Subject: CNC sheet router with tool changer

Hello,

We sell machines to small joinery, sign and shopfitting firms. They keep asking for a CNC sheet router that changes its own tools, and we have nothing to offer. We expect to sell 120 a year, each delivered as a set with its own means of holding the sheet and collecting the dust.

It must take a full 2,440 x 1,220 mm sheet of plywood, MDF or plastic up to 40 mm thick, and cut right to its edges. One person slides the sheet on from a trolley 900 mm high and squares it without measuring. Up to 250 kg may lie on the table. Nothing may clamp the sheet from above, and a loose part of 300 x 300 mm must still stay put.

Our customers run 12 mm cutters at 24,000 rpm, with cutting forces up to 300 N. They own ISO 30 holders with ER32 collets, up to 2.5 kg with the tool. We want seven tools on board, a change within 30 seconds, rapid moves of at least 20 m/min, and parts true to 0.3 mm.

Floor space is tight: 4.0 x 2.4 m for the router, including everything that moves. It goes in by forklift, so 1,200 kg at most. Separate units may stand beside it.

The shops have 400 V three-phase, dry air at 6 bar, and a 100 mm extraction hose hanging from the ceiling. The router alone may draw 7.5 kW. Fine wood dust gets everywhere. An emergency stop must be in reach on both long sides and where the operator stands.

To sell at our price, a complete set may cost us no more than 26,000 euros to build.

Regards

**Design reasoning**

**What the cut and the sheet demand**

A 12 mm cutter at 24,000 rpm has a rim speed of π x 0.012 x 400 = 15.1 m/s. At 300 N that takes 4.5 kW, so I choose a bought 5.5 kW spindle with an ISO 30 taper and air tool release. The 300 N can act anywhere over the sheet, in any direction, with the slide right down. The static load is simpler: 250 kg of sheets, spread over the table.

**Moving the gantry, not the sheet**

A moving table sweeps twice the sheet's length, at least 4.88 m, and the limit is 4.0 m. So the sheet lies still and a gantry travels 2,670 mm over it. The rails hang on the outer sides of the base, 98 mm below the board's face. The sheet slides on over them, and the cutting force has little height by which to tip the gantry.

Three air-driven pins rise 50 mm above the board to square the sheet, then sink below the board. Two stand at one long edge and one at the short edge by the cabinet, where the end plate is cut out for its cylinder.

**A base that is straight after welding**

The base is welded from sawn S235 box section: 80 mm legs, 120 x 80 side beams and seven cross bearers. At 120 a year this needs no patterns or moulds, which serves the price, and hollow section keeps the mass down. Welding pulls it out of true, so the two 3 m rail pads go on after the bearers, in a jig. Their seats are then ground in one setting. A plug-welded strip, ground on both edges, gives rail and rack a shoulder each. Only 0.5 mm of the 20 mm bar is there to grind, so the jig has to be good.

Between bearers the pad is a beam 19.5 wide and 80 high over 470 mm. With 1.2 kN from one side of the gantry it sags 1,200 x 470³ / (48 x 210,000 x 832,000) = 0.015 mm.

**Holding small parts from below**

A side-channel blower draws air at 22 kPa through an 18 mm MDF spoilboard. A 300 mm square part is pressed down with 0.09 x 22,000 = 1,980 N. With a friction of 0.3 that resists 594 N, twice the cutting force. Leakage could eat that margin, so the table has six zones, each with its own ball valve. Each zone is a routed phenolic tile ringed by foam cord. Two wide channels cross over its port, and their four mouths (4 x 32 x 6 = 768 mm²) exceed the port's bore (573 mm²).

The deck is ten planks of one aluminium extrusion, with T-slots between them. Nylon screws hold the board, their heads 7 mm below its face, so it can be skimmed.

**Racks for the long axes, a screw for the short one**

A 25 mm ball screw 2.8 m long whirls at about 420 rpm. Even with a 25 mm lead that is 10.5 m/min, half of what is asked. Racks have no such limit.

All three rack drives are one unit: a NEMA 34 stepper, a 4:1 belt and a 24-tooth, module 1.5 pinion. I assume 3 N·m at 885 rpm, which gives 3 x 4 x 0.9 / 0.018 = 600 N at 25 m/min. Along the table there are two units. With the gantry at about 175 kg, 1,200 N accelerates it at 6.9 m/s². One motor with a cross shaft would have 300 N left in a full cut, or 1.7 m/s².

The whole unit swings on a shoulder screw, and a 380 N spring holds the pinion in mesh. The levers of 162 and 100 mm make that 616 N at the pinion. The teeth push it out with 1,200 x tan 20° = 437 N at peak load.

Servos would report lost steps. Steppers don't, but the price decides for them.

The vertical axis carries 29 kg and could fall, so it has a ball screw and a motor with a power-off brake. At 1,000 rpm a 5 mm lead would make only 5 m/min, so the screw is a 20 x 20. At 1.5 N·m it lifts 1.5 x 2π x 0.85 / 0.02 = 400 N, against 285 N of weight, as a rapid move doesn't cut. At slow feeds the motor gives 3.2 N·m, so about 850 N against 585 N with the cutting force. The brake's 2 N·m hold 2 x 2π / 0.02 = 630 N. The motor is folded back beside the screw on a belt, so that it sits inside the covered head. If that belt tears, the motor's brake no longer holds the slide; the screw needs one too.

**A beam that neither bends nor twists much**

The beam is an aluminium box extrusion, 120 x 140 with 12 mm walls, over a free span of 1,580 mm. At mid-span 300 N bends it sideways by 0.03 mm. The cutter's tip can be 300 mm below the beam's middle, and the twist adds 0.02 mm there. A steel box with 6 mm walls would be about 1.7 times as stiff sideways. It would also be 14 kg heavier, and would need pads for the rails. The extrusion has lands to mill for rails and rack, and enough wall to tap.

One rail lies low on the front and one on top, which spreads the carriage's grip. The uprights are 20 mm plates that stand in the direction of travel, braced by ribs under their caps.

**Tools that travel along**

A row of holders at the table's end costs up to 2.44 m of travel, nearly 6 s each way. Instead, a seven-fork carousel rides on the gantry, beyond the sheet's edge, and the head reaches it by crossing the beam. The forks are milled acetal, with a V rib for the holder's groove and tips that spring round it. A 2.5 kg tool, 42 mm from the fork's screws, stresses the section there to 24.5 x 42 / 198 = 5.2 MPa.

**Dust, wires and air**

The brush shoe takes the 100 mm hose and lifts 125 mm for a tool change. Rack teeth along the table face down. The cabinet is welded shut behind one end panel, with a sealed door and filtered cooling air. One cable chain runs along the far side and a second behind the beam. Spindle cable and air tubes loop above the head.

Four stop buttons, on both uprights, the operator's station and the hand keypad, open a two-channel relay. It drops the drives and the vertical brake's supply at once, and has the inverter brake the spindle.

**Building and servicing it**

The order is base, cabinet and vacuum header, deck, rails, uprights, beam, the uprights' drives and covers, magazine and head. Each drive unit is built on the bench. The gantry finally skims the board, so the board is flat to its own travel. Motors slide in slots to tension their belts. Guides, spindle, blower and collector are bought.

**Check against the brief**

- Sheet and edges: met. The tool covers 2,670 x 1,545 mm, and passes every edge by at least 54 mm. Along the carousel's side the brush shoe can stay down: while the cutter trims that edge, the shoe reaches 681 mm from the table's middle, and the forks begin at 692 mm. With the carousel 20 mm further in they would touch, and a lifted shoe would leave dust there.
- 40 mm thickness: met. The cutter stands 47 mm out of its nut, and its flutes are 42 mm long; 36 mm would fall short.
- Table height 900 mm: met; the board's face lies at 900, and the feet adjust it. One person's push isn't settled: at a friction of 0.3, 89 kg of 40 mm MDF takes about 260 N, so rollers have to be worked out.
- Squaring: met. Two pins 470 mm apart set the long edge, but would leave the sheet free lengthwise. The third pin, at the short edge by the cabinet, stops it there.
- 300 N at 24,000 rpm: met, with 4.5 of the spindle's 5.5 kW.
- Fine dust: to be tested. The air flow of the set's own 2.2 kW collector isn't shown yet.
- 250 kg on the table: met. A bearer under the middle of the sheet carries 470 of its 2,440 mm, or about 470 N. That stresses it to 470 x 1,200 / (8 x 37,000) = 1.9 MPa, against a yield of 235.
- Small parts: 594 N against 300 N at full vacuum; to be tested with a leaking board.
- Seven tools, ISO 30: met, with seven forks and the spindle's taper. 2.5 kg: not shown; the forks' creep, and their grip while the gantry accelerates, have to be worked out.
- Tool change: under 21 s by adding up the moves; to be tested.
- Rapid 20 m/min: designed for 25 over the sheet and 20 on the vertical axis; the motors' torque at speed is to be tested.
- 0.3 mm: to be tested. The beam takes 0.05 mm of it.
- Floor space: met at work, about 3.53 x 2.2 m over all travel, chain loops and air tubes. Met too while the cabinet's door is open and the gantry stands at the far end: the door swings out 0.43 m further, which makes about 3.96 m. A door 50 mm wider at its free edge would miss by a few millimetres. Missed once the fence stands: the travel leaves only 0.2 m of the width, less than the light curtain's distance. Does the buyer have the floor?
- Mass: about 970 kg by estimate; to be weighed.
- 7.5 kW: missed at full load. The spindle leaves 2 kW, of which the supplies and the fan can take 1,440 + 120 + 40 W. The other 400 W don't cover the losses, so the inverter's power has to be capped.
- Stops in reach: met at the station and beside the gantry. Missed at the other end of a long side, where the gantry's button can be nearly 3 m away; there the operator has to carry the keypad. A pull-wire stop has to run along both long sides, overhead where the sheets come in.
- 26,000 euros: not costed; that must be done before release. Sawn and laser-cut steel, two extrusions, three equal drives and steppers serve it.

Weak spots that stay open:

- The slide's guide blocks are only 82 mm apart and the tip is 350 mm below them, so any give there grows more than fourfold. Its share of the 0.3 mm has to be worked out.
- A 115 mm tool can reach 50 mm below the board's face, into the deck. Only the controller's limit, set from the measured tool length, prevents it, so it must refuse an unmeasured tool.
- The upper vertical buffer has just 5 mm of stroke, and the slide can reach it at 20 m/min. Whether that stops slide, screw and rotor needs a sum.
- The third pin's cylinder hangs by screws that lie under the board, so the board and a tile have to come off before it can be changed. It needs screws within reach.

The worst: nothing keeps people out of the gantry's path. Each set needs a fence, with a light curtain on the loading side wired to the stop relay. Its distance has to be worked out from the gantry's run-on, and takes more floor.

The model that follows has no fence, curtain, pull wires or screw brake yet. Next:

1. Draw the fence, curtain, pull wires and screw brake. Without them it isn't released.
2. Ask the buyer about the floor that the fence takes. Release waits for that too.

design.py (build123d, millimetres) builds the pieces and their assembly, and ends with product, the parts list, where each made piece names the folder of its shop programs. Its other words: bodies: what moves as one, the first standing still; joins: how the copies of a body hold; joints: a tree, each at 0 in the pose drawn; stops: copies that meet at the end of a range; couples: gears, screws, belts and cables; springs: their two ends; cables: drawn only; order: each copy with the way it comes from, and how far; show: about six seconds of the product at work; beside: lies by the product; carries: the load of its use; yearly: how many are made in a year; spec: the ratings, loads, sizes and flows of such a product; drives: what moves each axis; tools: tool points with their payload. Part 1 of 6:

FILE: design.py
"""Three-axis moving-gantry sheet router with a seven-tool carousel, its vacuum blower and its dust collector."""

import math
from typing import NamedTuple

from build123d import *


# Welded base
MID_X = -260  # middle of the base; x = 0 is the middle of the spoilboard
TUBE, TUBE_WALL, TUBE_R = 80, 6, 10  # EN 10219 box section
LEG_SPAN, LEG_Y = 2420, 600
LEG_FOOT, LEG_TOP = 60, 600
FOOT_PLATE_T, FOOT_D, FOOT_M = 20, 80, 20
LOW_Z = 105  # middle of the low rails and ties
SIDE_L, SIDE_H, BEAM_CAP_T = 2870, 120, 3
BEARERS, BEARER_PITCH, BEARER_W, BEARER_H = 7, 470, 50, 100
PAD_Y, PAD_T, PAD_H, PAD_BAR = 680, 19.5, 80, 20  # rail pad: its seat, the thickness there, its height, and the bar from which it is ground once the base is welded
SHOULDER_H, SHOULDER_W = 3, 6  # machined shoulders that rails and racks are pushed against
STRIP_BAR, PLUG_D, PLUGS, PLUG_PITCH = 22, 9, 20, 150  # the strip that is plug-welded to each pad as its shoulder
PANEL_T, PANEL_BOTTOM, PANEL_SCREW_Y, PANEL_SCREW_RISE = 3, 100, (-390, -130, 130, 390), 20
END_PLATE_T = 8
END_PLATE_SIDE = [(690, 718), (727, 782), (645, 845)]  # y, z of the corners at one end
SIDE_TOP = LEG_TOP + SIDE_H
TIE_L = 2 * LEG_Y - TUBE
TOP_TIE_Z = SIDE_TOP - TUBE / 2
BEARER_TOP = SIDE_TOP + BEARER_H
FRONT_LEG_X, REAR_LEG_X = MID_X + LEG_SPAN / 2, MID_X - LEG_SPAN / 2

# Deck
DECK_L = 3000
SLEEPER_L, SLEEPER_W, SLEEPER_T, SLEEPER_SCREW_Y = 1350, 60, 20, 455
PLANKS, PLANK_PITCH, PLANK_H, PLANK_WALL, PLANK_LIP, PLANK_CELL = 10, 130, 30, 4, 5, 40
SLOT_W, SLOT_ROOM = 12, 24  # T-slot between two planks: mouth, and width below the lips
PLANK_CAP_T = 4
BOARD_L, BOARD_W, BOARD_T = 2440, 1220, 18
TILE_L, TILE_W, TILE_T = 813, 610, 12  # six vacuum zones
CHANNEL_W, CHANNEL_DEPTH, CHANNEL_PITCH, CHANNELS = 8, 5, (90, 85), (9, 7)
TRUNK_W, TRUNK_DEPTH = 32, 6  # the two channels that cross over the port; their four mouths are larger than its bore
CORD_INSET, CORD_R, CORD_SIDE, CORD_GROOVE = 13, 15, 4, (5, 3)  # soft foam cord round each zone, and its groove's width and depth
BOARD_SCREWS, BOARD_SCREW_PITCH, BOARD_SCREW_Y = 4, 252, 255  # two rows in each zone hold the board down beside its cord
PORT_D, PORT_WALL, PORT_L, PORT_Y = 32, 2.5, 86, 325
PIN_X, PIN_Y, END_PIN_AT, PIN_D, PIN_H = (620, 1090), -618, (1228, -585), 10, 80  # pop-up sheet stops: two at a long edge, one at the short edge by the cabinet
PIN_STROKE, PIN_BUSH_D, PIN_ROD_OUT = 70, 12, 6  # they sink below the spoilboard
PIN_BORE, PIN_BODY, PIN_BODY_L, PIN_HOLES = 25, 40, 109, 26  # ISO 21287 cylinder
PLANK_Z = BEARER_TOP + SLEEPER_T
DECK_Z = PLANK_Z + PLANK_H
BOARD_Z = DECK_Z + TILE_T

# Vacuum header behind the far panel
HEADER_D, HEADER_WALL, HEADER_L, HEADER_X, HEADER_Z = 75, 5.6, 1080, -1620, 340
VALVES, VALVE_PITCH, VALVE_RISE, SPIGOT_TOP, HOSE_HOLE_Z, HOSE_HOLE_D = 6, 150, 85, 68, 595, 48
INLET_D, INLET_WALL, INLET_Y, INLET_L = 50, 2.5, -450, 125
SADDLE_Y, CUFF_L = 300, 22


class Guide(NamedTuple):
    """Catalogue sizes of a profile rail and its block."""

    width: float
    height: float
    waist: float
    screw: float
    hole: float
    sink: float
    sink_depth: float
    top: float
    gap: float
    block_w: float
    block_l: float
    steel_l: float
    along: float
    across: float
    tap_depth: float


GUIDE_25 = Guide(23, 22, 16.6, 6, 7, 11, 9, 40, 5.5, 48, 84, 58, 35, 35, 8)
GUIDE_20 = Guide(20, 17.5, 14.6, 5, 6, 9.5, 8.5, 30, 4.6, 44, 77.5, 50.5, 36, 32, 6)
RAIL_PITCH = 60

# Rack drive unit, three alike: the pinion turns about z, the rack lies toward +y, the plate sits on z = 0
MODULE, PINION_TEETH, PRESSURE, BACKLASH = 1.5, 24, 20, 0.07
TOOTH_PITCH, PINION_R = math.pi * MODULE, MODULE * PINION_TEETH / 2
RACK_SIDE, RACK_HOLE_Y, RACK_SCREW_PITCH = 20, 10, 200
X_RACK_TEETH, Y_RACK_TEETH = 600, 400
RACK_BELOW = 130  # from the face that carries the unit to the rack's seat
SWING_GAP, THRUST_D, THRUST_PLAY = 2, 24, 0.02  # the plate swings between thrust washers on three shoulder screws
PINION_Z, SHAFT_D, SHAFT_END = (-131, -112), 15, 46
KEY_W, KEY_L, KEY_Z = 5, 20, 30
DRIVE_PLATE_X, DRIVE_PLATE_Y, DRIVE_PLATE_T, LOBE_R = (-130, 76), (-88, 38), 12, 13
HOUSING_D, HOUSING_Z, HOUSING_FLANGE_D, HOUSING_FLANGE_T, HOUSING_PCD = 44, (-109, 11), 68, 8, 57
MOTOR_SIDE, MOTOR_HOLES, MOTOR_PILOT, MOTOR_SHAFT, MOTOR_SHAFT_L, MOTOR_FLANGE = 86, 69.6, 73, 14, 37, 9  # NEMA 34
DRIVE_MOTOR_L, Z_MOTOR_L = 118, 80
BELT_PITCH, BELT_LAND, BELT_T = 5, 0.57, 1.7  # 5GT
DRIVE_BELT_W, Z_BELT_W = 20, 15  # the wider one may pull 560 N; the motor's peak gives 420
SMALL_TEETH, LARGE_TEETH, Z_TEETH = 18, 72, 24
PULLEY_Z, PULLEY_HUB, PULLEY_MARGIN = 13, 7, 5
MOTOR_AT = (-80.3, -40)  # centres for a belt of 425
BELT_SLACK, BELT_TAKE_UP, PULLEY_PASS, PILOT_RECESS = 2.5, 1.5, 44, 2.5  # each motor slides in slots to tension its belt
NUT_POCKET, HEAD_POCKET = (10.3, 7), (11, 5)  # width and depth of the slots for M6 nuts and heads
PIVOT_AT, GUIDES_AT, GUIDE_HOLE_D = (-100, 22), ((62, -48), (30, 64)), 13.5  # the guide holes let the pinion back off by 1, too little to jump a tooth
PIVOT_D, PIVOT_L, PIVOT_M, PIVOT_THREAD, PIVOT_BUSH_D = 10, 16, 8, 13, 12  # ISO 7379
LEAD_HOLE_AT, LEAD_HOLE_D = (0, -72), 12
SPRING_X, SPRING_Z, SPRING_D, SPRING_WIRE, SPRING_FITTED, SPRING_FREE, SPRING_COILS = 62, 6.5, 15, 2.8, 40, 50, 9  # 380 N, or 620 N at the pinion; the peak load parts the teeth with 440
ANCHOR_Y, ANCHOR_L, ANCHOR_H, ANCHOR_SCREWS = (44, 56), 34, 17, 22
NOTCH_X, NOTCH_Y, NOTCH_R = -127, 7, 36  # room for motor and housing in the plate that carries the unit
INSIDE_R = 6  # milled inside corners

# Gantry sides: the origin lies on the rail pad at the rail's middle line, y outward
GANTRY_X, RAIL_Z, X_RAIL_L, X_RANGE = -1575, 802, 2940, (-20, 2650)
X_BLOCK_X = 83
TRUCK_L, TRUCK_Y, TRUCK_Z = 250, (40, 110), (-27, 32)
UPRIGHT_W, UPRIGHT_T, UPRIGHT_Z = 246, 20, (-157, 258)
CAP_T, RIB_T, RIB_L, RIB_H = 20, 15, 110, 160
COVER_T, COVER_OUT, COVER_BOTTOM = 2, 265, -162
X_PINION_AT = (-34, -69)  # x, z
STOP_T, STOP_L, STOP_Z, X_BUFFER_Y, X_BUFFER_Z = 20, 78, (-62, 28), 58, -17
BUFFER_D, BUFFER_L, SWITCH_M, SWITCH_L, SWITCH_THREAD, SWITCH_NUT_T = 20, 20, 12, 40, 37, 4
SWITCH_GAP, SWITCH_EARLY = 3, 15  # a home switch looks across the travel at a face that passes it, and trips this far before the buffer is touched
SWITCH_ARM_W, SWITCH_ARM_T, SWITCH_ARM_H = 32, 10, 18
UPRIGHT_Y = (TRUCK_Y[1], TRUCK_Y[1] + UPRIGHT_T)
CHAIN_D, CHAIN_W, CHAIN_H, CHAIN_WALL, CHAIN_BAR, CHAIN_PITCH, CHAIN_R = 32, 70, 44, 7, 4, 46, 125  # cable chain: the bundle in it, outside, side plates, cross bars, links, bend
CHAIN_FLANGE, CHAIN_HOLES, CHAIN_END_L = 72, 56, 50  # its end brackets
X_CHAIN_Y, X_TRAY_Z, X_TRAY_X, X_CHAIN_FOOT, TRAY_ARM_L, X_TRAY_SCREWS = 900, 420, (-1900, -200), -300, 320, 88
TRAY_FLOOR = COVER_T + CHAIN_H / 2
X_CHAIN_Z = X_TRAY_Z + TRAY_FLOOR + 2 * CHAIN_R

# Beam and head: the origin lies on the lower front edge of the beam, at the middle of the head
BEAM_X, BEAM_Z, BEAM_L, BEAM_W, BEAM_H, BEAM_WALL, BEAM_BOSS, BEAM_END_T = -1450, 1080, 1890, 120, 140, 12, 24, 5
HEAD_Y, Y_RANGE, Z_RANGE = -550, (-180, 1365), (-100, 100)
Y_RAIL_L, LOW_RAIL_Z, TOP_RAIL_X, Y_BLOCK_Y = 1880, 30, -26, 62
Y_PINION_AT = (-126.5, -28)  # x, y
Y_STOP_L, Y_STOP_Z, Y_BUFFER_Z, Y_SWITCH_Z = 32, (62, 138), 90, 110
Y_TRAY_Z, Y_TRAY_Y, Y_CHAIN_X, Y_CHAIN_FOOT = 90, (-890, 700), -170, 200
Y_CHAIN_Z = Y_TRAY_Z + TRAY_FLOOR + 2 * CHAIN_R
PLATE_T, CARRIAGE_W, CARRIAGE_Z = 20, 216, (2, 400)
SADDLE_REAR, SHELF_X = -92, (-190, 30)
WALL_T, WALL_REAR, WALL_Z, CHEEK_FRONT, CHEEK_BOTTOM, LID_FRONT = 12, -218, (165, 402), 200, 45, 110
RISER_H, RISER_LIP, Z_RAIL_Y, Z_RAIL_L, Z_RAIL_MID, Z_BLOCK_Z = 26, 4, 75, 380, 210, (179, 261)
Z_PLATE_W, Z_PLATE_Z = 200, (95, 360)
SCREW_X, SCREW_D, SCREW_LEAD, THREAD_Z = 88, 20, 20, (46, 318)
NUT_Z, NUT_D, NUT_L, NUT_FLANGE_D, NUT_FLANGE_T, NUT_FLATS, NUT_PCD = 155, 36, 51, 58, 10, 44, 47
NUT_BLOCK_W, NUT_BLOCK_Z, FOOT_BLOCK_Z, Z_BUFFER_Y = 100, (165, 213), (25, 45), 40
TOP_PLATE_X, TOP_PLATE_W, TOP_PLATE_Z, Z_MOTOR_X, Z_PULLEY_Z = (-60, 114), 96, (333, 345), -14.5, 357
SUPPORT_SIDE, SUPPORT_T, SUPPORT_PILOT, SUPPORT_PCD, SUPPORT_SINK = 52, 15, 40, 50, 6  # FK15 screw support
BELT_GUARD_TOP = 391
BRAKE_D, BRAKE_L = 76, 35
SPINDLE_SIDE, SPINDLE_Z, SPINDLE_TOP, NOSE_D, NOSE_Z, SPINDLE_FOOT_W, SPINDLE_FOOT_T = 120, (95, 335), 410, 90, -15, 156, 14
SPINDLE_PLUG, RELEASE_PORT, FAN_PLUG = (10, 35), (-35, -28), (20, -10)
SHOE_Z, SHOE_T, SHOE_R, SHOE_STROKE, DUST_AT, DUST_D, DUST_L, BRUSH_L = -55, 12, 62, 125, (118, 110), 100, 50, 95
LIFT_X, LIFT_W, LIFT_T, LIFT_L, LIFT_BORE, LIFT_RODS, LIFT_ROD_D, LIFT_HOLES, SHOE_SCREW_SPAN = 11, 73, 30, 197, 25, 34, 12, 66, 60  # twin-rod cylinder
CARRIAGE_X = (GUIDE_25.top, GUIDE_25.top + PLATE_T)
SADDLE_Z = (BEAM_H + GUIDE_25.top, BEAM_H + GUIDE_25.top + PLATE_T)
SHELF_Z = (BEAM_H + RACK_BELOW - PLATE_T, BEAM_H + RACK_BELOW)
Z_PLATE_X = (CARRIAGE_X[1] + RISER_H + GUIDE_20.top, CARRIAGE_X[1] + RISER_H + GUIDE_20.top + PLATE_T)
TOOL_X = Z_PLATE_X[1] + SPINDLE_SIDE / 2

# ISO 7388-1 size 30 holder (7:24 taper, 60 degree gripper groove) with an ER32 nut: z = 0 is the gauge line
TAPER_D, TAPER_L, STUD_L, FLANGE_D, FLANGE_Z, HOLDER_L, TOOL_L, CUTTER_D = 31.75, 47.8, 24, 50, (-19.1, -3.2), 68, 115, 12
GROOVE_D, GROOVE_Z, GROOVE_ROOT, GROOVE_FLANK = 44.3, -11.1, 3.75, 30

# Carousel: the origin lies on its axis, under the tray
STATIONS, TOOL_CIRCLE_R, CAROUSEL_Y = 7, 110, -820  # the lowered dust shoe passes the forks
TRAY_R, TRAY_T, TRAY_FLAT, TRAY_ARM_X, TRAY_ARM_Y = 148, 15, 112, -340, (34, 98)
COLUMN_D, COLUMN_TOP, COLUMN_FLANGE_D, COLUMN_FLANGE_T, COLUMN_PCD, LOWER_BEARING_Z, SET_SCREW_Z = 68, 118, 100, 9, 86, 44, 35
ARBOR_D, ARBOR_FOOT, ARBOR_FLANGE_D, ARBOR_FLANGE_Z, ARBOR_PCD = 25, 20, 56, (121, 131), 44
DISC_R, DISC_T, FORK_T, FORK_TAIL, FORK_W, FORK_R, FORK_REACH, FORK_SCREW_R = 80, 10, 6, 58, 44, 29, 18, 68
FORK_LAND, FORK_CATCH, FORK_FLARE = 3.7, 1.2, 3.5  # the V rib's land, how far each tip reaches round the holder, and its lead-in
GEAR_D, GEAR_L, GEAR_PILOT, GEAR_PCD, GEAR_SHAFT, GEAR_SHAFT_L = 60, 60, 36, 47, 12, 42
FLAG_L, INDEX_GAP = 12, 1  # the set screw whose end the index switch sees
GUARD_T, GUARD_TOP, GUARD_ARC, GUARD_LID_T, GUARD_LID_EDGE = 3, 233, 186, 4, 40
FORK_Z = ARBOR_FLANGE_Z[1] + DISC_T
GAUGE_Z = FORK_Z + FORK_T / 2 - GROOVE_Z

# Cabinet behind the near panel: the origin lies on the inside of its back wall, x across, y up, z toward the panel
CABINET_W, CABINET_D, CABINET_T, CABINET_GAP, WELD_LAND = 840, 199, 2.5, 4, 2  # it hangs on the panel, clear of the ties
CABINET_Z, CABINET_H = (LOW_Z + TOP_TIE_Z) / 2, TOP_TIE_Z - LOW_Z - TUBE - 2 * (CABINET_GAP + WELD_LAND)
WINDOW, WINDOW_R, SEAL_INSET, SEAL_W, SEAL_T = (790, 450), 10, 5, 12, 6
DOOR_Y, DOOR_TOP, DOOR_GAP, DOOR_RIB_Y, HINGE_SPAN, HINGE_OUT, LATCH_X, LATCH_SPAN, LATCH_REACH = (-470, 520), 690, 4, 205, 380, (5, 6), -372, 280, 38
INVERTER_AT, MOTOR_SUPPLY_AT, DIN_AT, DIN_L = (-290, 0), (-40, -28), (65, -160), 510
DRIVER_X, DRIVER_Y, DRIVER_PITCH = -140, 120, 70
PCB_AT, PCB_L, PCB_W, PCB_T, PCB_INSET, STANDOFF_L = (240, -30), 200, 100, 1.6, 5, 12
STANDOFF_H = STANDOFF_L - CABINET_T
DRIVE_SOCKETS, SWITCH_SOCKETS = [(x, 38) for x in range(-76, 37, 28)], [(88, y) for y in (24, 8, -8)]  # on the board
POWER_SOCKET, INVERTER_SOCKET, KEYPAD_SOCKET, USB_SOCKET, COIL_SOCKET, SENSOR_SOCKET = (-80, -40), (-90, 16.5), (-90, -18), (-74, -6), (-14, -40), (40, -40)
FAN_SIDE, FAN_T, FAN_HOLES, FAN_BORE, FAN_AT, OUTLET_AT, GRILLE_T = 120, 38, 105, 114, (-160, 100), (165, 128), 2

# Operator's station on the far end plate, over the zone valves and beyond the gantry's travel: x across, y up
STATION_Z, ISOLATOR_X, STATION_STOP_X, RESET_X, KEYPAD_X, KEYPAD_LEAD_X, USB_X, CRADLE_Z, CRADLE_T = 782, 470, 320, 255, 130, 20, -40, 700, 3
ISOLATOR, KEYPAD = (100, 120, 80), (100, 170, 32)  # width, height, depth

# Blower set: the origin lies on the floor under the impeller
BLOWER_AT, BLOWER_Z, BLOWER_R, BLOWER_MOTOR_D, SILENCER_Y, SILENCER_Z = (1765, 890), 265, 215, 250, 110, 112
SKID_X, SKID_W, SKID_T, RUNNER_W, RUNNER_H = (-520, 60), 330, 12, 70, 28
FILTER_X, FILTER_D, FILTER_Z = -630, 150, (170, 395)

# Dust collector: the origin lies on the floor under the middle of its base
COLLECTOR_AT = (2645, 365)
BASE_W, BASE_L, BASE_Z = 560, 1160, (50, 80)
RING_D, RING_Y, RING_Z, BAG_TOP, ROD_TOP = 500, 370, (845, 1105), 2060, 2090

# Standard parts
PITCH = {3: 0.5, 4: 0.7, 5: 0.8, 6: 1, 8: 1.25, 10: 1.5, 12: 1.75, 20: 2.5}
CLEARANCE = {3: 3.4, 4: 4.5, 5: 5.5, 6: 6.6, 8: 9, 10: 11}
COUNTERBORE = {4: 8, 5: 10, 6: 11, 8: 15, 10: 18}
CAP_HEAD = {3: 5.5, 4: 7, 5: 8.5, 6: 10, 8: 13, 10: 16}
BUTTON_HEAD = {3: 5.7, 4: 7.6, 5: 9.5, 6: 10.5}
HEX_KEY = {3: 2.5, 4: 3, 5: 4, 6: 5, 8: 6, 10: 8}
NUTS = {5: (8, 4.7), 6: (10, 5.2), 8: (13, 6.8), 10: (16, 8.4), 20: (30, 10)}
WASHERS = {6: (6.4, 16, 1.6), 10: (10.5, 20, 2)}  # bore, outside, thickness
DOWEL_D, DOWEL_L, DOWEL_DEPTH, DOWEL_SLIP, BUTTON_HOLE = 6, 16, 9, 0.02, 22.5
DOWEL_SLOT_SLIP, DOWEL_SLOT_TRAVEL = 0.04, 2  # the room of a dowel across its slot and along it
LUG_T, LUG_END = 1, (18, 0, 2.75)
CLINCH_HOLE, STANDOFF_D = 5.4, 4.2
BEARINGS = {6002: (15, 20.4, 32, 9), 6005: (25, 32, 47, 12)}  # bore, inner ring, outside, width
CAP, BUTTON, SUNK, WOOD, NYLON = "ISO4762", "ISO7380", "ISO10642", "WOOD", "nylon cap screw"
DRILL_POINT, CENTRE_DEPTH, LEAD_IN, MILLED_D = 118, 3, 0.5, 20  # holes from MILLED_D up have a flat floor
SEAT_TIGHT, JOURNAL_TIGHT, RELIEF = 0.015, 0.01, 0.1  # bearing seats are M7, journals k5; a shaft is relieved between its journals
CENTRE_R = CENTRE_DEPTH * math.tan(math.radians(30))  # centre holes of turned pieces

EX, EY, EZ = Vector(1, 0, 0), Vector(0, 1, 0), Vector(0, 0, 1)
STANDING = (Align.CENTER, Align.CENTER, Align.MIN)
CUT = Mode.SUBTRACT
BOTH = (-1, 1)


# ---------------------------------------------------------------- Features


def facing(point, way):
    """A place at the point whose z axis runs along the way."""
    return Location(Plane(origin=point, z_dir=way))


def point_in(place, point=(0, 0, 0)):
    return (place * Pos(point)).position


def way_in(place, way=EZ):
    return point_in(place, way) - place.position


def about(size, middle=0):
    return middle - size / 2, middle + size / 2


def row(count, pitch, middle=0):
    return [middle + (k - (count - 1) / 2) * pitch for k in range(count)]


def grid(xs, ys, zs):
    """Every point that the lists (or single numbers) give."""
    xs, ys, zs = (v if isinstance(v, (list, tuple)) else [v] for v in (xs, ys, zs))
    return [Vector(x, y, z) for x in xs for y in ys for z in zs]


def ring(count, d, z, centre=(0, 0), start=0):
    turns = [math.radians(start + 360 * k / count) for k in range(count)]
    return [Vector(centre[0] + d / 2 * math.cos(t), centre[1] + d / 2 * math.sin(t), z) for t in turns]


def block(xs, ys, zs, mode=Mode.ADD):
    with Locations((min(xs), min(ys), min(zs))):
        Box(*(abs(b - a) for a, b in (xs, ys, zs)), align=Align.MIN, mode=mode)


def rods(points, way, d, length, mode=Mode.ADD):
    with Locations(*[facing(point, way) for point in points]):
        Cylinder(d / 2, length, align=STANDING, mode=mode)


def rod(point, way, d, length, mode=Mode.ADD):
    rods([point], way, d, length, mode)


def hexagon(point, way, flats, length, mode=Mode.ADD):
    with BuildSketch(Plane(origin=point, z_dir=way)) as section:
        RegularPolygon(flats / 2, 6, major_radius=False)
    extrude(section.sketch, length, mode=mode)


def turn(profile, place=Location(), mode=Mode.ADD):
    """Revolves a list of (radius, z) about the z axis of the place."""
    with BuildSketch(Plane(place * Location(Plane.XZ))) as half:
        Polygon(*profile, align=None)
    revolve(half.sketch, Axis.Z.located(place), mode=mode)


def shank(lengths):
    """The profile of a stepped shaft, from its (diameter, from, to)."""
    return [(d / 2, z) for d, *zs in lengths for z in zs]


def centre_holes(foot, top):
    for place in (Pos(0, 0, foot), facing((0, 0, top), -EZ)):
        turn([(0, 0), (CENTRE_R, 0), (0, CENTRE_DEPTH)], place, CUT)


def outline(corners, plane=Plane.XY):
    """A sketch through the corners; a third number rounds its corner."""
    with BuildSketch() as flat:
        Polygon(*[corner[:2] for corner in corners], align=None)
        for x, y, radius in (corner for corner in corners if len(corner) == 3):
            fillet(flat.vertices().sort_by_distance((x, y, 0))[0], radius)
    return plane * flat.sketch


def plate(corners, plane, thickness):
    extrude(outline(corners, plane), thickness, dir=plane.z_dir)


class Screws(NamedTuple):
    """Equal screws: the points under their heads, and the way that their shanks run."""

    norm: str
    m: float
    length: float
    seats: list
    way: Vector

    def moved(self, place):
        return self._replace(seats=[point_in(place, seat) for seat in self.seats], way=way_in(place, self.way))

    def where(self, test):
        return self._replace(seats=[seat for seat in self.seats if test(seat)])

    def on_side(self, side):
        return self._replace(seats=[Vector(seat.X, side * seat.Y, seat.Z) for seat in self.seats])

    def places(self):
        return [facing(seat, -self.way) for seat in self.seats]


class Dowels(NamedTuple):
    """Equal dowels: the points where they cross a joint, and the way from the piece that they are pressed into to the one that slips over them."""

    points: list
    way: Vector

    def moved(self, place):
        return Dowels([point_in(place, point) for point in self.points], way_in(place, self.way))

    def pressed(self):
        return Holes(self.points, -self.way, DOWEL_D, DOWEL_DEPTH, False, reamed=True)

    def slipped(self, wall=0):
        return Holes(self.points, self.way, DOWEL_D + DOWEL_SLIP, wall or DOWEL_DEPTH, bool(wall), reamed=True)

    def hole_and_slot(self):
        """For a pair that stands far apart: a hole locates the piece on the first, and a slot along their line clocks it on the second."""
        first, second = self.points
        return Dowels([first], self.way).slipped(), Slots([second], self.way, (second - first).normalized(), DOWEL_SLOT_TRAVEL, DOWEL_D + DOWEL_SLOT_SLIP, DOWEL_DEPTH, fitted=True)


class Holes(NamedTuple):
    """Equal holes: their mouths, the way into the piece, and how they are finished."""

    mouths: list
    way: Vector
    d: float
    depth: float
    through: bool = True
    tap: float = 0
    tap_depth: float = 0
    sink: float = 0
    sink_depth: float = 0
    cone: float = 0
    reamed: bool = False


class Slots(NamedTuple):
    """Equal slots: the middles of their mouths, the way into the piece, the way that they run, and the distance between their end centres. Fitted ones have finished flanks and a lead-in."""

    mouths: list
    way: Vector
    along: Vector
    length: float
    w: float
    depth: float
    through: bool = False
    fitted: bool = False


def passing(screws, grip, sunk=0, start=0):
    """Clearance holes that run from start to grip below the heads; sunk is the depth of a counterbore."""
    mouths = [seat + screws.way * (start - sunk) for seat in screws.seats]
    return Holes(mouths, screws.way, CLEARANCE[screws.m], grip + sunk - start, sink=COUNTERBORE[screws.m] if sunk else 0, sink_depth=sunk, cone=2.24 * screws.m if screws.norm == SUNK and not start else 0)


def tapped(screws, grip, wall=0):
    """Tapped holes that begin grip below the heads: through a wall, or blind with room under the tips."""
    return threads([seat + screws.way * grip for seat in screws.seats], screws.way, screws.m, wall or math.ceil(screws.length - grip + 2 * PITCH[screws.m]), bool(wall))


def threads(mouths, way, m, length, through=False, pitch=0):
    pitch = pitch or PITCH[m]
    return Holes(mouths, way, round(m - pitch, 2), length if through else length + math.ceil(2 * pitch), through, m, length)


def drill(*sets):
    """Cuts sets of holes; threads are plain, at their major diameter."""
    for holes in sets:
        r, tip = holes.d / 2, 0 if holes.through or holes.d >= MILLED_D else holes.d / 2 / math.tan(math.radians(DRILL_POINT / 2))
        if holes.tap:
            wall = [(holes.tap / 2, 0), (holes.tap / 2, holes.tap_depth)] + [(r, holes.tap_depth), (r, holes.depth)] * (not holes.through)
        elif holes.sink:
            wall = [(holes.sink / 2, 0), (holes.sink / 2, holes.sink_depth), (r, holes.sink_depth), (r, holes.depth)]
        elif holes.cone:
            wall = [(holes.cone / 2, 0), (r, holes.cone / 2 - r), (r, holes.depth)]
        elif holes.reamed:
            wall = [(r + LEAD_IN, 0), (r, LEAD_IN)] + ([(r, holes.depth - LEAD_IN), (r + LEAD_IN, holes.depth)] if holes.through and holes.depth > 10 * LEAD_IN else [(r, holes.depth)])
        else:
            wall = [(r, 0), (r, holes.depth)]
        with BuildPart() as cutter:
            turn([(0, 0), *wall, (0, holes.depth + tip)])
        with Locations(*[facing(mouth, holes.way) for mouth in holes.mouths]):
            add(cutter.part, mode=CUT)


def slot(*sets):
    for slots in sets:
        with BuildSketch(*[Plane(origin=mouth, x_dir=slots.along, z_dir=slots.way) for mouth in slots.mouths]) as mouths:
            SlotCenterToCenter(slots.length, slots.w)
        extrude(mouths.sketch, slots.depth, dir=slots.way, mode=CUT)
        if slots.fitted:
            chamfer(edges(Select.LAST).group_by(Axis((0, 0, 0), slots.way))[0], LEAD_IN)


def thread(male, d, start, end, pitch=0):
    """A thread of a bought part."""
    return {"male": male, "d": d, "pitch": pitch or PITCH[d], "from": list(start), "to": list(end)}


def sockets(screws, grip, depth):
    """The tapped holes of a bought part that the screws go into."""
    return [thread(False, screws.m, seat + screws.way * grip, seat + screws.way * (grip + depth)) for seat in screws.seats]


def socket_holes(screws, grip, depth):
    rods([seat + screws.way * grip for seat in screws.seats], screws.way, screws.m, depth, CUT)


class Stock(NamedTuple):
    """A length of box section or, without a wall, of flat bar: along x, centred on the origin."""

    w: float
    h: float
    length: float
    wall: float = 0
    holes: tuple = ()


def sawn(stock):
    with BuildPart() as bar:
        with BuildSketch(Plane.YZ):
            if stock.wall:
                RectangleRounded(stock.w, stock.h, TUBE_R)
                RectangleRounded(stock.w - 2 * stock.wall, stock.h - 2 * stock.wall, TUBE_R - stock.wall, mode=CUT)
            else:
                Rectangle(stock.w, stock.h)
        extrude(amount=stock.length / 2, both=True)
        drill(*stock.holes)
    return bar.part


class Pipe(NamedTuple):
    """A length of pipe that stands on the origin."""

    d: float
    wall: float
    length: float
    holes: tuple = ()


def piped(pipe):
    with BuildPart() as length:
        with BuildSketch():
            Circle(pipe.d / 2)
            Circle(pipe.d / 2 - pipe.wall, mode=CUT)
        extrude(amount=pipe.length)
        drill(*pipe.holes)
    return length.part


class Tray(NamedTuple):
    """Folded sheet: outside sizes of a base on z = 0, and the outside height of the flange on each side that has one. Bends have a radius of one thickness."""

    xs: tuple
    ys: tuple
    t: float
    flanges: dict
    holes: tuple = ()

    def base(self):
        """The part of the base that stays flat."""
        bend = {side: 2 * self.t * (side in self.flanges) for side in ("-x", "+x", "-y", "+y")}
        return (self.xs[0] + bend["-x"], self.xs[1] - bend["+x"]), (self.ys[0] + bend["-y"], self.ys[1] - bend["+y"])


def folded(tray):
    (x0, x1), (y0, y1), t = *tray.base(), tray.t
    roots = {"-x": ((x0, y0), -EX, y1 - y0), "+x": ((x1, y1), EX, y1 - y0), "-y": ((x1, y0), -EY, x1 - x0), "+y": ((x0, y1), EY, x1 - x0)}
    with BuildPart() as sheet:
        block((x0, x1), (y0, y1), (0, t))
        for side, height in tray.flanges.items():
            corner, outward, length = roots[side]
            with BuildSketch(Plane(origin=corner, x_dir=outward, z_dir=outward.cross(EZ))):
                with BuildLine():
                    RadiusArc((0, 0), (2 * t, 2 * t), -2 * t)
                    Polyline((2 * t, 2 * t), (2 * t, height), (t, height), (t, 2 * t))
                    RadiusArc((t, 2 * t), (0, t), t)
                    Line((0, t), (0, 0))
                make_face()
            extrude(amount=length, dir=outward.cross(EZ))
        drill(*tray.holes)
    return sheet.part


# ---------------------------------------------------------------- Parts list

PARTS = {}  # name: the function that builds it, the places of its copies, the body of each, its entry in the product
WORLD = Location()
BLACK, BRIGHT = "#1d1d1f paint", "aluminium"
STEEL, ALLOY = "mild steel S235", "aluminium 6061-T6"


def listed(name, build, places, body, entry):
    bodies = [body] if isinstance(body, str) else body
    PARTS[name] = build, places, [bodies[k * len(bodies) // len(places)] for k in range(len(places))], entry


def made(name, build, places, body, material, finish, **more):
    listed(name, build, places, body, {"folder": name.lower().replace(" ", "_"), "material": material, "finish": finish, **more})


def bought(name, build, places, body, sold_as, finish=None, material=None, grams=None, **more):
    entry = {"bought": sold_as, "finish": finish, "material": material, "grams": grams, **more}
    listed(name, build, places, body, {word: value for word, value in entry.items() if value is not None})


def screwed(name, sets, frames, body):
    """Screws of one size, once in each of the frames. Machine screws of steel are set in medium thread locker."""
    sets = [sets] if isinstance(sets, Screws) else sets
    norm, m, length = sets[0][:3]
    places = [frame * place for frame in frames for screws in sets for place in screws.places()]
    more = {"finish": "white plastic", "material": "PA6", "grams": 1, "threads": [thread(True, m, (0, 0, 0), (0, 0, -length))]} if norm == NYLON else {}
    bought(name, lambda: make_screw(norm, m, length), places, body, f"{norm} {'' if norm == WOOD else 'M'}{m}x{length}", **more)


def dowelled(name, dowels, frames, body):
    places = [frame * facing(point - dowels.way * DOWEL_L / 2, dowels.way) for frame in frames for point in dowels.points]
    bought(name, lambda: make_dowel(DOWEL_D, DOWEL_L), places, body, f"ISO2338 {DOWEL_D}x{DOWEL_L}")


def copies(name):
    build, places, *_ = PARTS[name]
    shape = build()
    return [place * shape for place in places]


# ---------------------------------------------------------------- Standard parts


def make_screw(norm, m, length):
    r, key = m / 2, HEX_KEY[m] if norm in (CAP, NYLON) else HEX_KEY[m] * 0.8
    if norm == BUTTON:
        rim, top = BUTTON_HEAD[m] / 2, 0.54 * m
        head = [(r, 0), (rim, 0), (rim, 0.08 * m), (0.85 * rim, 0.27 * m), (0.5 * rim, top)]
    elif norm in (SUNK, WOOD):
        rim, top = m * (1.12 if norm == SUNK else 1), 0
        head = [(r, r - rim), (rim, 0)]
    else:
        rim, top = CAP_HEAD[m] / 2, m
        head = [(r, 0), (rim, 0), (rim, 0.9 * m), (0.9 * rim, m)]
    tip = [(0, -length), (0.2, -length), (r, 6 - length)] if norm == WOOD else [(0, -length), (r - 0.6, -length), (r, 0.6 - length)]
    with BuildPart() as screw:
        turn([*tip, *head, (0, top)])
        hexagon((0, 0, top), -EZ, key, 0.45 * m, CUT)
    return screw.part


def make_set_screw(m, length):
    with BuildPart() as screw:
        turn([(0, -length), (m / 2 - 0.6, -length), (m / 2, 0.6 - length), (m / 2, 0), (0, 0)])
        hexagon((0, 0, 0), -EZ, m / 2, 2.3, CUT)
    return screw.part


def make_nut(m, flats, height):
    with BuildPart() as nut:
        hexagon((0, 0, 0), EZ, flats, height)
        turn([(m / 2, 0), (flats / 2, 0), (0.58 * flats, 0.11 * height), (0.58 * flats, 0.89 * height), (flats / 2, height), (m / 2, height)], mode=Mode.INTERSECT)
    return nut.part


def make_ring(bore, outside, height):
    with BuildPart() as hoop:
        turn([(bore / 2, 0), (outside / 2, 0), (outside / 2, height), (bore / 2, height)])
    return hoop.part


def make_inner_ring(number):
    bore, race, _, width = BEARINGS[number]
    return make_ring(bore, race, width)


def make_outer_ring(number):
    _, race, outside, width = BEARINGS[number]
    with BuildPart() as outer:
        turn([(race / 2 + 0.1, 0), (outside / 2 - 0.3, 0), (outside / 2, 0.3), (outside / 2, width - 0.3), (outside / 2 - 0.3, width), (race / 2 + 0.1, width)])
    return outer.part


def make_dowel(d, length):
    r, end = (d + JOURNAL_TIGHT) / 2, d / 10  # m6
    with BuildPart() as dowel:
        turn([(0, 0), (d / 2 - end, 0), (r, end), (r, length - end), (d / 2 - end, length), (0, length)])
    return dowel.part


def rail_section(guide, play=0):
    w, n, h = guide.width / 2 + play, guide.waist / 2 + play, guide.height
    half = [(w, -play), (w, h * 0.45), (n, h * 0.58), (n, h * 0.68), (w, h * 0.8), (w, h * 0.95 + play), (w - h * 0.05, h + play)]
    return outline(half + [(-y, z) for y, z in half[::-1]], Plane.YZ)


def rail_screws(guide, rail_l, length):
    return Screws(CAP, guide.screw, length, grid(row(int((rail_l - 16) // RAIL_PITCH) + 1, RAIL_PITCH), 0, guide.height - guide.sink_depth), -EZ)


def block_screws(guide, length, grip):
    return Screws(CAP, guide.screw, length, grid(about(guide.along), about(guide.across), guide.top + grip), -EZ)


def make_rail(guide, length):
    with BuildPart() as rail:
        extrude(rail_section(guide), length / 2, both=True)
        drill(Holes([seat + EZ * guide.sink_depth for seat in rail_screws(guide, length, 0).seats], -EZ, guide.hole, guide.height, sink=guide.sink, sink_depth=guide.sink_depth))
    return rail.part


def make_guide_block(guide):
    with BuildPart() as runner:
        block(about(guide.steel_l), about(guide.block_w), (guide.gap, guide.top))
        chamfer(runner.edges().filter_by(Axis.X).group_by(Axis.Z)[-1], 0.8)
        block(about(guide.block_l), about(guide.block_w - 1.5), (guide.gap, guide.top - 2))  # end caps with their wipers
        extrude(rail_section(guide, 0.05), guide.block_l, both=True, mode=CUT)
        socket_holes(block_screws(guide, 0, 0), 0, guide.tap_depth)
        rod((guide.block_l / 2, 0, guide.top - 7), -EX, 4, 5, CUT)  # grease port
    return runner.part


def guided(axis, guide, length, rails, rail_body, blocks, block_body, kilos_a_metre, block_grams):
    sold_as = f"profile rail and carriage {25 if guide is GUIDE_25 else 20}, standard, {length} long"
    bought(f"{axis} rail", lambda: make_rail(guide, length), rails, rail_body, sold_as, "ground steel", "bearing steel", round(kilos_a_metre * length))
    bought(f"{axis} block", lambda: make_guide_block(guide), blocks, block_body, sold_as, "ground steel", "bearing steel", block_grams, threads=sockets(block_screws(guide, 0, 0), 0, guide.tap_depth))


def make_buffer():
    with BuildPart() as buffer:
        turn([(0, -10), (2.4, -10), (3, -9.4), (3, 0), (BUFFER_D / 2, 0), (BUFFER_D / 2, BUFFER_L - 2), (BUFFER_D / 2 - 2, BUFFER_L), (0, BUFFER_L)])
    return buffer.part


def buffered(name, places, body):
    bought(name, make_buffer, places, body, "rubber buffer 20 x 20 with an M6 x 10 stud, 95 Shore A, 940 N/mm", "black rubber", "polyurethane rubber on steel", 14, threads=[thread(True, 6, (0, 0, 0), (0, 0, -10))])


def make_switch():
    """Inductive switch: its sensing face lies on the origin and looks along +z."""
    with BuildPart() as switch:
        turn([(0, 0), (5.2, 0), (SWITCH_M / 2, -0.8), (SWITCH_M / 2, -SWITCH_THREAD), (4.5, -SWITCH_THREAD), (4.5, -SWITCH_L), (0, -SWITCH_L)])
    return switch.part


def switched(name, places, body, nut_z, senses="6 mm on steel and aluminium"):
    """A switch is set by its thread, and locked by its nut."""
    bought(name, make_switch, places, body, f"inductive proximity switch M12 x 1, flush, 24 V PNP, {senses}, with plug", "nickel", "brass", 25, threads=[thread(True, SWITCH_M, (0, 0, 0), (0, 0, -SWITCH_THREAD), 1)])
    bought(f"{name} nut", lambda: make_nut(SWITCH_M, 17, SWITCH_NUT_T), [place * Pos(0, 0, nut_z) for place in places], body, "sensor lock nut M12 x 1", "nickel", "brass", 4, threads=[thread(False, SWITCH_M, (0, 0, 0), (0, 0, SWITCH_NUT_T), 1)])


def wall_hole(place, d, t):
    return Holes([place.position], -Plane(place).z_dir, d, t)


def chain_links(place, count):
    """Links of a cable chain that run along the z axis of the place, their width along its x."""
    with BuildPart() as link:
        for side in BOTH:
            with BuildSketch(Plane.YZ.offset(side * (CHAIN_W - CHAIN_WALL) / 2)):
                with Locations((0, CHAIN_PITCH / 2)):
                    RectangleRounded(CHAIN_H, CHAIN_PITCH + 4, 8)
            extrude(amount=CHAIN_WALL / 2, both=True)
            block(about(CHAIN_W), (side * CHAIN_H / 2, side * (CHAIN_H / 2 - CHAIN_BAR)), about(16, CHAIN_PITCH / 2))
    with Locations(*[place * Pos(0, 0, k * CHAIN_PITCH) for k in range(count)]):
        add(link.part)


driver_screws = Screws(BUTTON, 5, 12, grid(about(CHAIN_HOLES), about(CHAIN_HOLES), CHAIN_BAR), -EZ)
chain_foot_screws = Screws(BUTTON, 5, 12, grid(CHAIN_END_L / 2, about(CHAIN_W - 2 * CHAIN_WALL - 12), CHAIN_BAR), -EZ)


def make_chain_driver():
    """A chain's moving end: a flange round the gland, and the one link that always stays straight."""
    with BuildPart() as driver:
        block(about(CHAIN_FLANGE), about(CHAIN_FLANGE), (0, CHAIN_BAR))
        fillet(driver.edges().filter_by(Axis.Z), 5)
        rod((0, 0, 0), EZ, CHAIN_W - 2 * CHAIN_WALL - 1, CHAIN_BAR, CUT)
        for side in BOTH:
            block(about(CHAIN_WALL, side * (CHAIN_W - CHAIN_WALL) / 2), about(CHAIN_H), (0, CHAIN_END_L))
        chain_links(Pos(0, 0, CHAIN_END_L), 1)
        drill(passing(driver_screws, CHAIN_BAR))
    return driver.part


def make_chain_foot():
    """A chain's fixed end: a foot with a comb for the cable ties, and the links that never lift."""
    with BuildPart() as foot:
        block((0, CHAIN_END_L), about(CHAIN_W), (0, CHAIN_BAR))
        for side in BOTH:
            block((0, CHAIN_END_L), about(CHAIN_WALL, side * (CHAIN_W - CHAIN_WALL) / 2), (0, CHAIN_H))
        for y in row(5, 10):
            block((0, 10), about(4, y), (0, CHAIN_BAR), CUT)
        chain_links(Location(Plane(origin=(CHAIN_END_L, 0, CHAIN_H / 2), x_dir=EY, z_dir=EX)), 2)
        drill(passing(chain_foot_screws, CHAIN_BAR))
    return foot.part


def chained(axis, links, foot, foot_body, driver, driver_body):
    sold_as = f"cable chain {CHAIN_W - 2 * CHAIN_WALL} x {CHAIN_H - 2 * CHAIN_BAR} inside, bend radius {CHAIN_R}, {links} links of {CHAIN_PITCH}, self-supporting to 1.8 m, with end brackets and strain relief"
    bought(f"{axis} chain foot", make_chain_foot, [foot], foot_body, f"fixed end of a {sold_as}", "black plastic", "PA6-GF30", 180)
    screwed(f"{axis} chain foot screw", chain_foot_screws, [foot], foot_body)
    bought(f"{axis} chain foot nut", lambda: make_nut(5, *NUTS[5]), [foot * facing(seat - EZ * (CHAIN_BAR + COVER_T), -EZ) for seat in chain_foot_screws.seats], foot_body, "ISO4032 M5")
    bought(f"{axis} chain driver", make_chain_driver, [driver], driver_body, f"moving end of a {sold_as}", "black plastic", "PA6-GF30", 130)
    screwed(f"{axis} chain driver screw", driver_screws, [driver], driver_body)


def make_gland(m, bore, length):
    with BuildPart() as gland:
        turn([(bore / 2, -length), (m / 2, -length), (m / 2, 0), (m / 2 + 2, 0), (m / 2 + 2, 17), (m / 2 - 1, 23), (bore / 2, 23)])
        hexagon((0, 0, 0), EZ, m + 6, 6)
        rod((0, 0, 0), EZ, bore, 6, CUT)
    return gland.part


def glanded(name, m, bore, places, wall, body):
    """Glands on one face of a wall, each with a lock nut on the other."""
    length = max(12, wall + 8)
    bought(name, lambda: make_gland(m, bore, length), places, body, f"cable gland M{m} x 1.5, thread {length} long", "black plastic", "PA6", m, threads=[thread(True, m, (0, 0, 0), (0, 0, -length), 1.5)])
    bought(f"{name} nut", lambda: make_nut(m, m + 6, 6), [place * Pos(0, 0, -wall - 6) for place in places], body, f"gland lock nut M{m} x 1.5", "black plastic", "PA6", 5, threads=[thread(False, m, (0, 0, 0), (0, 0, 6), 1.5)])


def make_grommet(hole, bore, wall):
    """Its flange lies on z = 0, its barb behind the wall."""
    r = hole / 2
    with BuildPart() as grommet:
        turn([(bore / 2, -wall - 2), (r - 0.5, -wall - 2), (r + 0.7, -wall), (r, -wall), (r, 0), (r + 2, 0), (r + 2, 2), (bore / 2, 2)])
    return grommet.part


def grommeted(name, hole, bore, wall, places, body):
    bought(name, lambda: make_grommet(hole, bore, wall), places, body, f"push-in rubber grommet for a {hole} mm hole, bore {bore}, {wall} mm wall", "black rubber", "rubber EPDM", math.ceil(hole * (wall + 4) / 200))


def make_cuff(d):
    """The end of a hose where it lies over its spigot, with its clamp."""
    with BuildPart() as cuff:
        rod((0, 0, 0), EZ, d + 6, CUFF_L)
        rod((0, 0, CUFF_L / 2 - 4.5), EZ, d + 7.5, 9)
        rod((d / 2 + 6, -12, CUFF_L / 2), EY, 9, 24)
        rod((0, 0, 0), EZ, d - 0.05, CUFF_L, CUT)
    return cuff.part


def cuffed(name, d, places):
    bought(name, lambda: make_cuff(d), places, "frame", f"hose cuff {d} with worm-drive hose clamp", "dark grey plastic", "rubber and steel", d)


def make_lug():
    x, _, z = LUG_END
    with BuildPart() as lug:
        rod((0, 0, 0), EZ, 12, LUG_T)
        block((0, x - 8), about(5), (0, LUG_T))
        rod(LUG_END, -EX, 2 * z - 0.2, 10)
        rod((0, 0, 0), EZ, 6.4, LUG_T, CUT)
    return lug.part


def lugged(name, places, body):
    """Earth lugs; the coat is masked under each."""
    bought(name, make_lug, places, body, "crimp ring terminal M6, toothed, 4-6 mm2", "tin", "copper", 3)


earth_screws = Screws(BUTTON, 6, 10, [Vector(0, 0, LUG_T)], -EZ)


def ear_screws(w, h, at=(0, 0), length=8):
    return Screws(CAP, 4, length, grid(at[0], about(h + 14, at[1]), 3), -EZ)


def make_case(w, h, d, fins=0, terminals=0):
    """A bought case on a base with two fixing ears; fins lie on its -x side, terminals on its face."""
    with BuildPart() as case:
        block(about(w), about(h), (0, d))
        chamfer(case.edges().filter_by(Axis.Z), 2)
        block(about(min(w - 4, 40)), about(h + 26), (0, 3))
        drill(passing(ear_screws(w, h), 3))
        for z in row(fins, d / (fins + 1), d / 2):
            block((-w / 2, 8 - w / 2), about(h), about(4, z), CUT)
        if terminals:
            block(about(12, w / 4), about(terminals * 7), (d, d + 10))
            rods(grid(w / 4, row(terminals, 7), d + 10), -EZ, 3.5, 4, CUT)
    return case.part


# ---------------------------------------------------------------- Frames of the sub-assemblies

HALVES = [Pos(MID_X, 0, 0) * Rot(0, 0, 180), Pos(MID_X, 0, 0)]  # the near and the far half of the base
PADS = [half * Pos(0, PAD_Y, RAIL_Z) for half in HALVES]
SIDES = [Pos(GANTRY_X, -PAD_Y, RAIL_Z) * Rot(0, 0, 180), Pos(GANTRY_X, PAD_Y, RAIL_Z)]
BEAM = Pos(BEAM_X, 0, BEAM_Z)
HEAD = BEAM * Pos(0, HEAD_Y, 0)
TOOL = HEAD * Pos(TOOL_X, 0, 0)
CAROUSEL = Pos(BEAM_X + TOOL_X, CAROUSEL_Y, RAIL_Z + TRUCK_Z[1])
CABINET = Location(Plane(origin=(FRONT_LEG_X + TUBE / 2 - CABINET_D + CABINET_T, 0, CABINET_Z), x_dir=EY, z_dir=EX))
OUTWARD = Location(Plane(origin=(0, 0, 0), x_dir=-EX, z_dir=EY))  # rails, racks and drives on the side of the table
ACROSS = Rot(0, 0, -90)  # the same on top of the beam
UPRIGHT_DRIVE = Pos(X_PINION_AT[0], UPRIGHT_Y[1] + SWING_GAP, X_PINION_AT[1]) * OUTWARD
SHELF_DRIVE = Pos(*Y_PINION_AT, SHELF_Z[1] + SWING_GAP) * ACROSS
DRIVES = [side * UPRIGHT_DRIVE for side in SIDES] + [HEAD * SHELF_DRIVE]


# ---------------------------------------------------------------- Welded base

BEARER_XS = row(BEARERS, BEARER_PITCH, MID_X)
ENDS = [Pos(MID_X, 0, 0) * Rot(0, 0, turn) for turn in (0, 180)]  # the near and the far end
PANEL_X = LEG_SPAN / 2 + TUBE / 2
panel_screws = Screws(BUTTON, 6, 10, grid(PANEL_X + PANEL_T, PANEL_SCREW_Y, [LOW_Z + PANEL_SCREW_RISE, TOP_TIE_Z + PANEL_SCREW_RISE]), -EX)
sleeper_screws = Screws(SUNK, 6, 30, grid(about(2 * SLEEPER_SCREW_Y), 0, SLEEPER_T / 2), -EZ)
x_rail_screws = rail_screws(GUIDE_25, X_RAIL_L, 25).moved(OUTWARD)
X_RACK_PLACE = Pos(0, 0, X_PINION_AT[1] + PINION_R) * OUTWARD
x_stop_screws = Screws(CAP, 8, 80, grid(0, STOP_L - 10, [-52, -36, -4]), -EY)
X_STOP_PLACES = [Pos(end * (DECK_L - STOP_T) / 2, 0, 0) for end in BOTH]
end_plate_screws = Screws(SUNK, 6, 20, grid(DECK_L / 2 + END_PLATE_T, about(2 * PAD_Y - PAD_BAR), [778, 811]), -EX)

TRAY_ARM_XS = (REAR_LEG_X, MID_X)
x_tray_screws = Screws(BUTTON, 6, 10, grid(TRAY_ARM_XS, about(X_TRAY_SCREWS, X_CHAIN_Y), X_TRAY_Z + COVER_T), -EZ)


def rack_screws(teeth):
    return Screws(SUNK, 6, 35, grid(row(round(teeth * TOOTH_PITCH / RACK_SCREW_PITCH) + 1, RACK_SCREW_PITCH), RACK_HOLE_Y, RACK_SIDE), -EZ)


ON_PAD = Pos(0, PAD_T / 2, RAIL_Z - BEARER_TOP + PAD_H / 2)
LEG = Stock(TUBE, TUBE, LEG_TOP - LEG_FOOT, TUBE_WALL)
POST = Stock(TUBE, TUBE, LEG_TOP - LOW_Z - TUBE / 2, TUBE_WALL, (Holes([Vector(0, TUBE / 2, 0)], -EY, 5, TUBE_WALL),))  # with a vent
SIDE_BEAM = Stock(TUBE, SIDE_H, SIDE_L, TUBE_WALL)
LOW_RAIL = Stock(TUBE, TUBE, LEG_SPAN - TUBE, TUBE_WALL, (Holes([Vector(0, 0, -TUBE / 2)], EZ, 5, TUBE_WALL),))
MIDDLE_TIE = Stock(TUBE, TUBE, TIE_L, TUBE_WALL, LOW_RAIL.holes)
END_TIE = Stock(TUBE, TUBE, TIE_L, TUBE_WALL, (threads(grid(PANEL_SCREW_Y, -TUBE / 2, PANEL_SCREW_RISE), EY, 6, TUBE_WALL, True),))
BEARER = Stock(BEARER_W, BEARER_H, 2 * (PAD_Y - PAD_T), TUBE_WALL, (threads(grid(about(2 * SLEEPER_SCREW_Y), 0, BEARER_H / 2), -EZ, 6, TUBE_WALL, True),))
TRAY_ARM = Stock(BEARER_W, BEARER_W, TRAY_ARM_L, TUBE_WALL, (threads(grid(about(X_TRAY_SCREWS, X_CHAIN_Y - LEG_Y - (TUBE + TRAY_ARM_L) / 2), 0, BEARER_W / 2), -EZ, 6, TUBE_WALL, True),))
RAIL_PAD = Stock(PAD_T, PAD_H, DECK_L, holes=(
    tapped(x_rail_screws.moved(ON_PAD), 13, PAD_T),
    tapped(rack_screws(X_RACK_TEETH).moved(ON_PAD * X_RACK_PLACE), RACK_SIDE, PAD_T),
    *(tapped(x_stop_screws.moved(ON_PAD * place), STOP_L - 10, PAD_T) for place in X_STOP_PLACES),
    *(tapped(end_plate_screws.where(lambda p, end=end: p.Y * end > 0).moved(Pos(0, PAD_T / 2 - PAD_Y, PAD_H / 2 - BEARER_TOP) * Rot(0, 0, 90 - 90 * end)), END_PLATE_T) for end in BOTH)))
STRIP_Z = [ON_PAD.position.Z + z for z in (X_RACK_PLACE.position.Z + RACK_SIDE - MODULE, -GUIDE_25.width / 2)]  # the rack lies against one edge of the strip, the rail against the other
STRIP_PLACE = Pos(0, PAD_BAR - PAD_T / 2 + SHOULDER_H / 2, sum(STRIP_Z) / 2)
DATUM_STRIP = Stock(SHOULDER_H, STRIP_Z[1] - STRIP_Z[0], X_RAIL_L, holes=(Holes(grid(row(PLUGS, PLUG_PITCH), SHOULDER_H / 2, 0), -EY, PLUG_D, SHOULDER_H),))
BEAM_CAP_HOLES = (Holes([Vector(SIDE_H / 2 - 14, 0, 0)], EZ, 5, BEAM_CAP_T),)  # a vent
FOOT_PLATE_HOLES = (threads([Vector(0, 0, FOOT_PLATE_T)], -EZ, FOOT_M, FOOT_PLATE_T, True),)


def make_leg():
    return sawn(LEG)


def make_post():
    return sawn(POST)


def make_side_beam():
    return sawn(SIDE_BEAM)


def make_low_rail():
    return sawn(LOW_RAIL)


def make_middle_tie():
    return sawn(MIDDLE_TIE)


def make_end_tie():
    return sawn(END_TIE)


def make_bearer():
    return sawn(BEARER)


def make_tray_arm():
    return sawn(TRAY_ARM)


def make_rail_pad():
    with BuildPart() as pad:
        Box(DECK_L, PAD_T, PAD_H)
        block(about(X_RAIL_L), (PAD_T / 2, PAD_BAR - PAD_T / 2), STRIP_Z)  # what grinding leaves under the strip
        drill(*RAIL_PAD.holes)
    return pad.part


def make_datum_strip():
    return sawn(DATUM_STRIP)


def make_foot_plate():
    with BuildPart() as foot_plate:
        with BuildSketch():
            RectangleRounded(TUBE, TUBE, TUBE_R)
        extrude(amount=FOOT_PLATE_T)
        drill(*FOOT_PLATE_HOLES)
    return foot_plate.part


def make_beam_cap():
    with BuildPart() as cap:
        with BuildSketch():
            RectangleRounded(SIDE_H - 4, TUBE - 4, TUBE_R - 2)
        extrude(amount=BEAM_CAP_T)
        drill(*BEAM_CAP_HOLES)
    return cap.part


def make_foot():
    with BuildPart() as foot:
        turn([(0, 0), (FOOT_D / 2, 0), (FOOT_D / 2, 6), (16, 14), (FOOT_M / 2, 14), (FOOT_M / 2, 108), (8, 110), (0, 110)])
        hexagon((0, 0, 14), EZ, 24, 8)
    return foot.part


CORNERS = [Pos(x, y, 0) for x in (FRONT_LEG_X, REAR_LEG_X) for y in (-LEG_Y, LEG_Y)]
UPRIGHT_TUBE, CROSSWISE = Rot(0, 90, 0), Rot(0, 0, 90)
made("Leg", make_leg, [corner * Pos(0, 0, (LEG_FOOT + LEG_TOP) / 2) * UPRIGHT_TUBE for corner in CORNERS], "frame", STEEL, BLACK)
made("Post", make_post, [half * Pos(0, LEG_Y, LEG_TOP - POST.length / 2) * Rot(0, 0, 180) * UPRIGHT_TUBE for half in HALVES], "frame", STEEL, BLACK)
made("Side beam", make_side_beam, [half * Pos(0, LEG_Y, LEG_TOP + SIDE_H / 2) for half in HALVES], "frame", STEEL, BLACK)
made("Low rail", make_low_rail, [half * Pos(0, LEG_Y, LOW_Z) for half in HALVES], "frame", STEEL, BLACK)
made("Middle tie", make_middle_tie, [Pos(MID_X, 0, LOW_Z) * CROSSWISE], "frame", STEEL, BLACK)
made("End tie", make_end_tie, [end * Pos(LEG_SPAN / 2, 0, z) * CROSSWISE for end in ENDS for z in (LOW_Z, TOP_TIE_Z)], "frame", STEEL, BLACK)
made("Bearer", make_bearer, [Pos(x, 0, SIDE_TOP + BEARER_H / 2) * CROSSWISE for x in BEARER_XS], "frame", STEEL, BLACK)
made("Rail pad", make_rail_pad, [pad * ON_PAD.inverse() for pad in PADS], "frame", STEEL, BLACK)
made("Datum strip", make_datum_strip, [pad * ON_PAD.inverse() * STRIP_PLACE for pad in PADS], "frame", STEEL, "ground steel")
made("Tray arm", make_tray_arm, [Pos(x, LEG_Y + (TUBE + TRAY_ARM_L) / 2, X_TRAY_Z - TRAY_ARM.h / 2) * CROSSWISE for x in TRAY_ARM_XS], "frame", STEEL, BLACK)
made("Foot plate", make_foot_plate, [corner * Pos(0, 0, LEG_FOOT - FOOT_PLATE_T) for corner in CORNERS], "frame", STEEL, BLACK)
made("Beam cap", make_beam_cap, [end * Pos(SIDE_L / 2, y, LEG_TOP + SIDE_H / 2) * UPRIGHT_TUBE for end in ENDS for y in (-LEG_Y, LEG_Y)], "frame", STEEL, BLACK)
bought("Foot", make_foot, CORNERS, "frame", "levelling foot M20 x 100, steel base 80, 2000 kg", "zinc steel", "steel", 650, threads=[thread(True, FOOT_M, (0, 0, 22), (0, 0, 110))])
bought("Foot nut", lambda: make_nut(FOOT_M, *NUTS[FOOT_M]), [corner * Pos(0, 0, LEG_FOOT - FOOT_PLATE_T - NUTS[FOOT_M][1]) for corner in CORNERS], "frame", "ISO4035 M20")


# ---------------------------------------------------------------- Panels, end plates and air inlet

VALVE_YS = row(VALVES, VALVE_PITCH)
PANEL_FACE = Location(Plane.YZ.offset(PANEL_X))
END_FACE = Location(Plane.YZ.offset(DECK_L / 2))
SADDLE_L = REAR_LEG_X - TUBE / 2 - PANEL_T - HEADER_X
saddle_screws = Screws(CAP, 6, 16, grid(SADDLE_L + PANEL_T, 0, about(50)), -EX)
SADDLE_PLACES = [Pos(HEADER_X, y, HEADER_Z) for y in about(2 * SADDLE_Y)]
REGULATOR = Pos(MID_X + DECK_L / 2 + END_PLATE_T, -655, 795)
regulator_screws = Screws(CAP, 5, 10, grid(4, about(64), -22), -EX)
PANEL_HOLES = (passing(panel_screws.moved(PANEL_FACE.inverse()), PANEL_T),)
DOOR_FACE = ENDS[0] * PANEL_FACE * Pos(0, 0, PANEL_T + DOOR_GAP)
HINGES = [Pos(DOOR_FACE.position.X + PANEL_T + HINGE_OUT[0], DOOR_Y[1] + HINGE_OUT[1], z) for z in about(HINGE_SPAN, CABINET_Z)]
HINGE_BASE_T, HINGE_LEAF_T = 5, 3
hinge_screws = Screws(BUTTON, 4, 10, grid(HINGE_BASE_T - HINGE_OUT[0] - PANEL_T - DOOR_GAP, 17, about(40)), -EX)
leaf_screws = Screws(BUTTON, 4, 8, grid(HINGE_LEAF_T - HINGE_OUT[0], -22, about(40)), -EX)
PANEL_NUTS, DOOR_NUTS = ([hinge * facing(seat - EX * (grip + PANEL_T), -EX) for hinge in HINGES for seat in screws.seats] for screws, grip in ((hinge_screws, HINGE_BASE_T), (leaf_screws, HINGE_LEAF_T)))
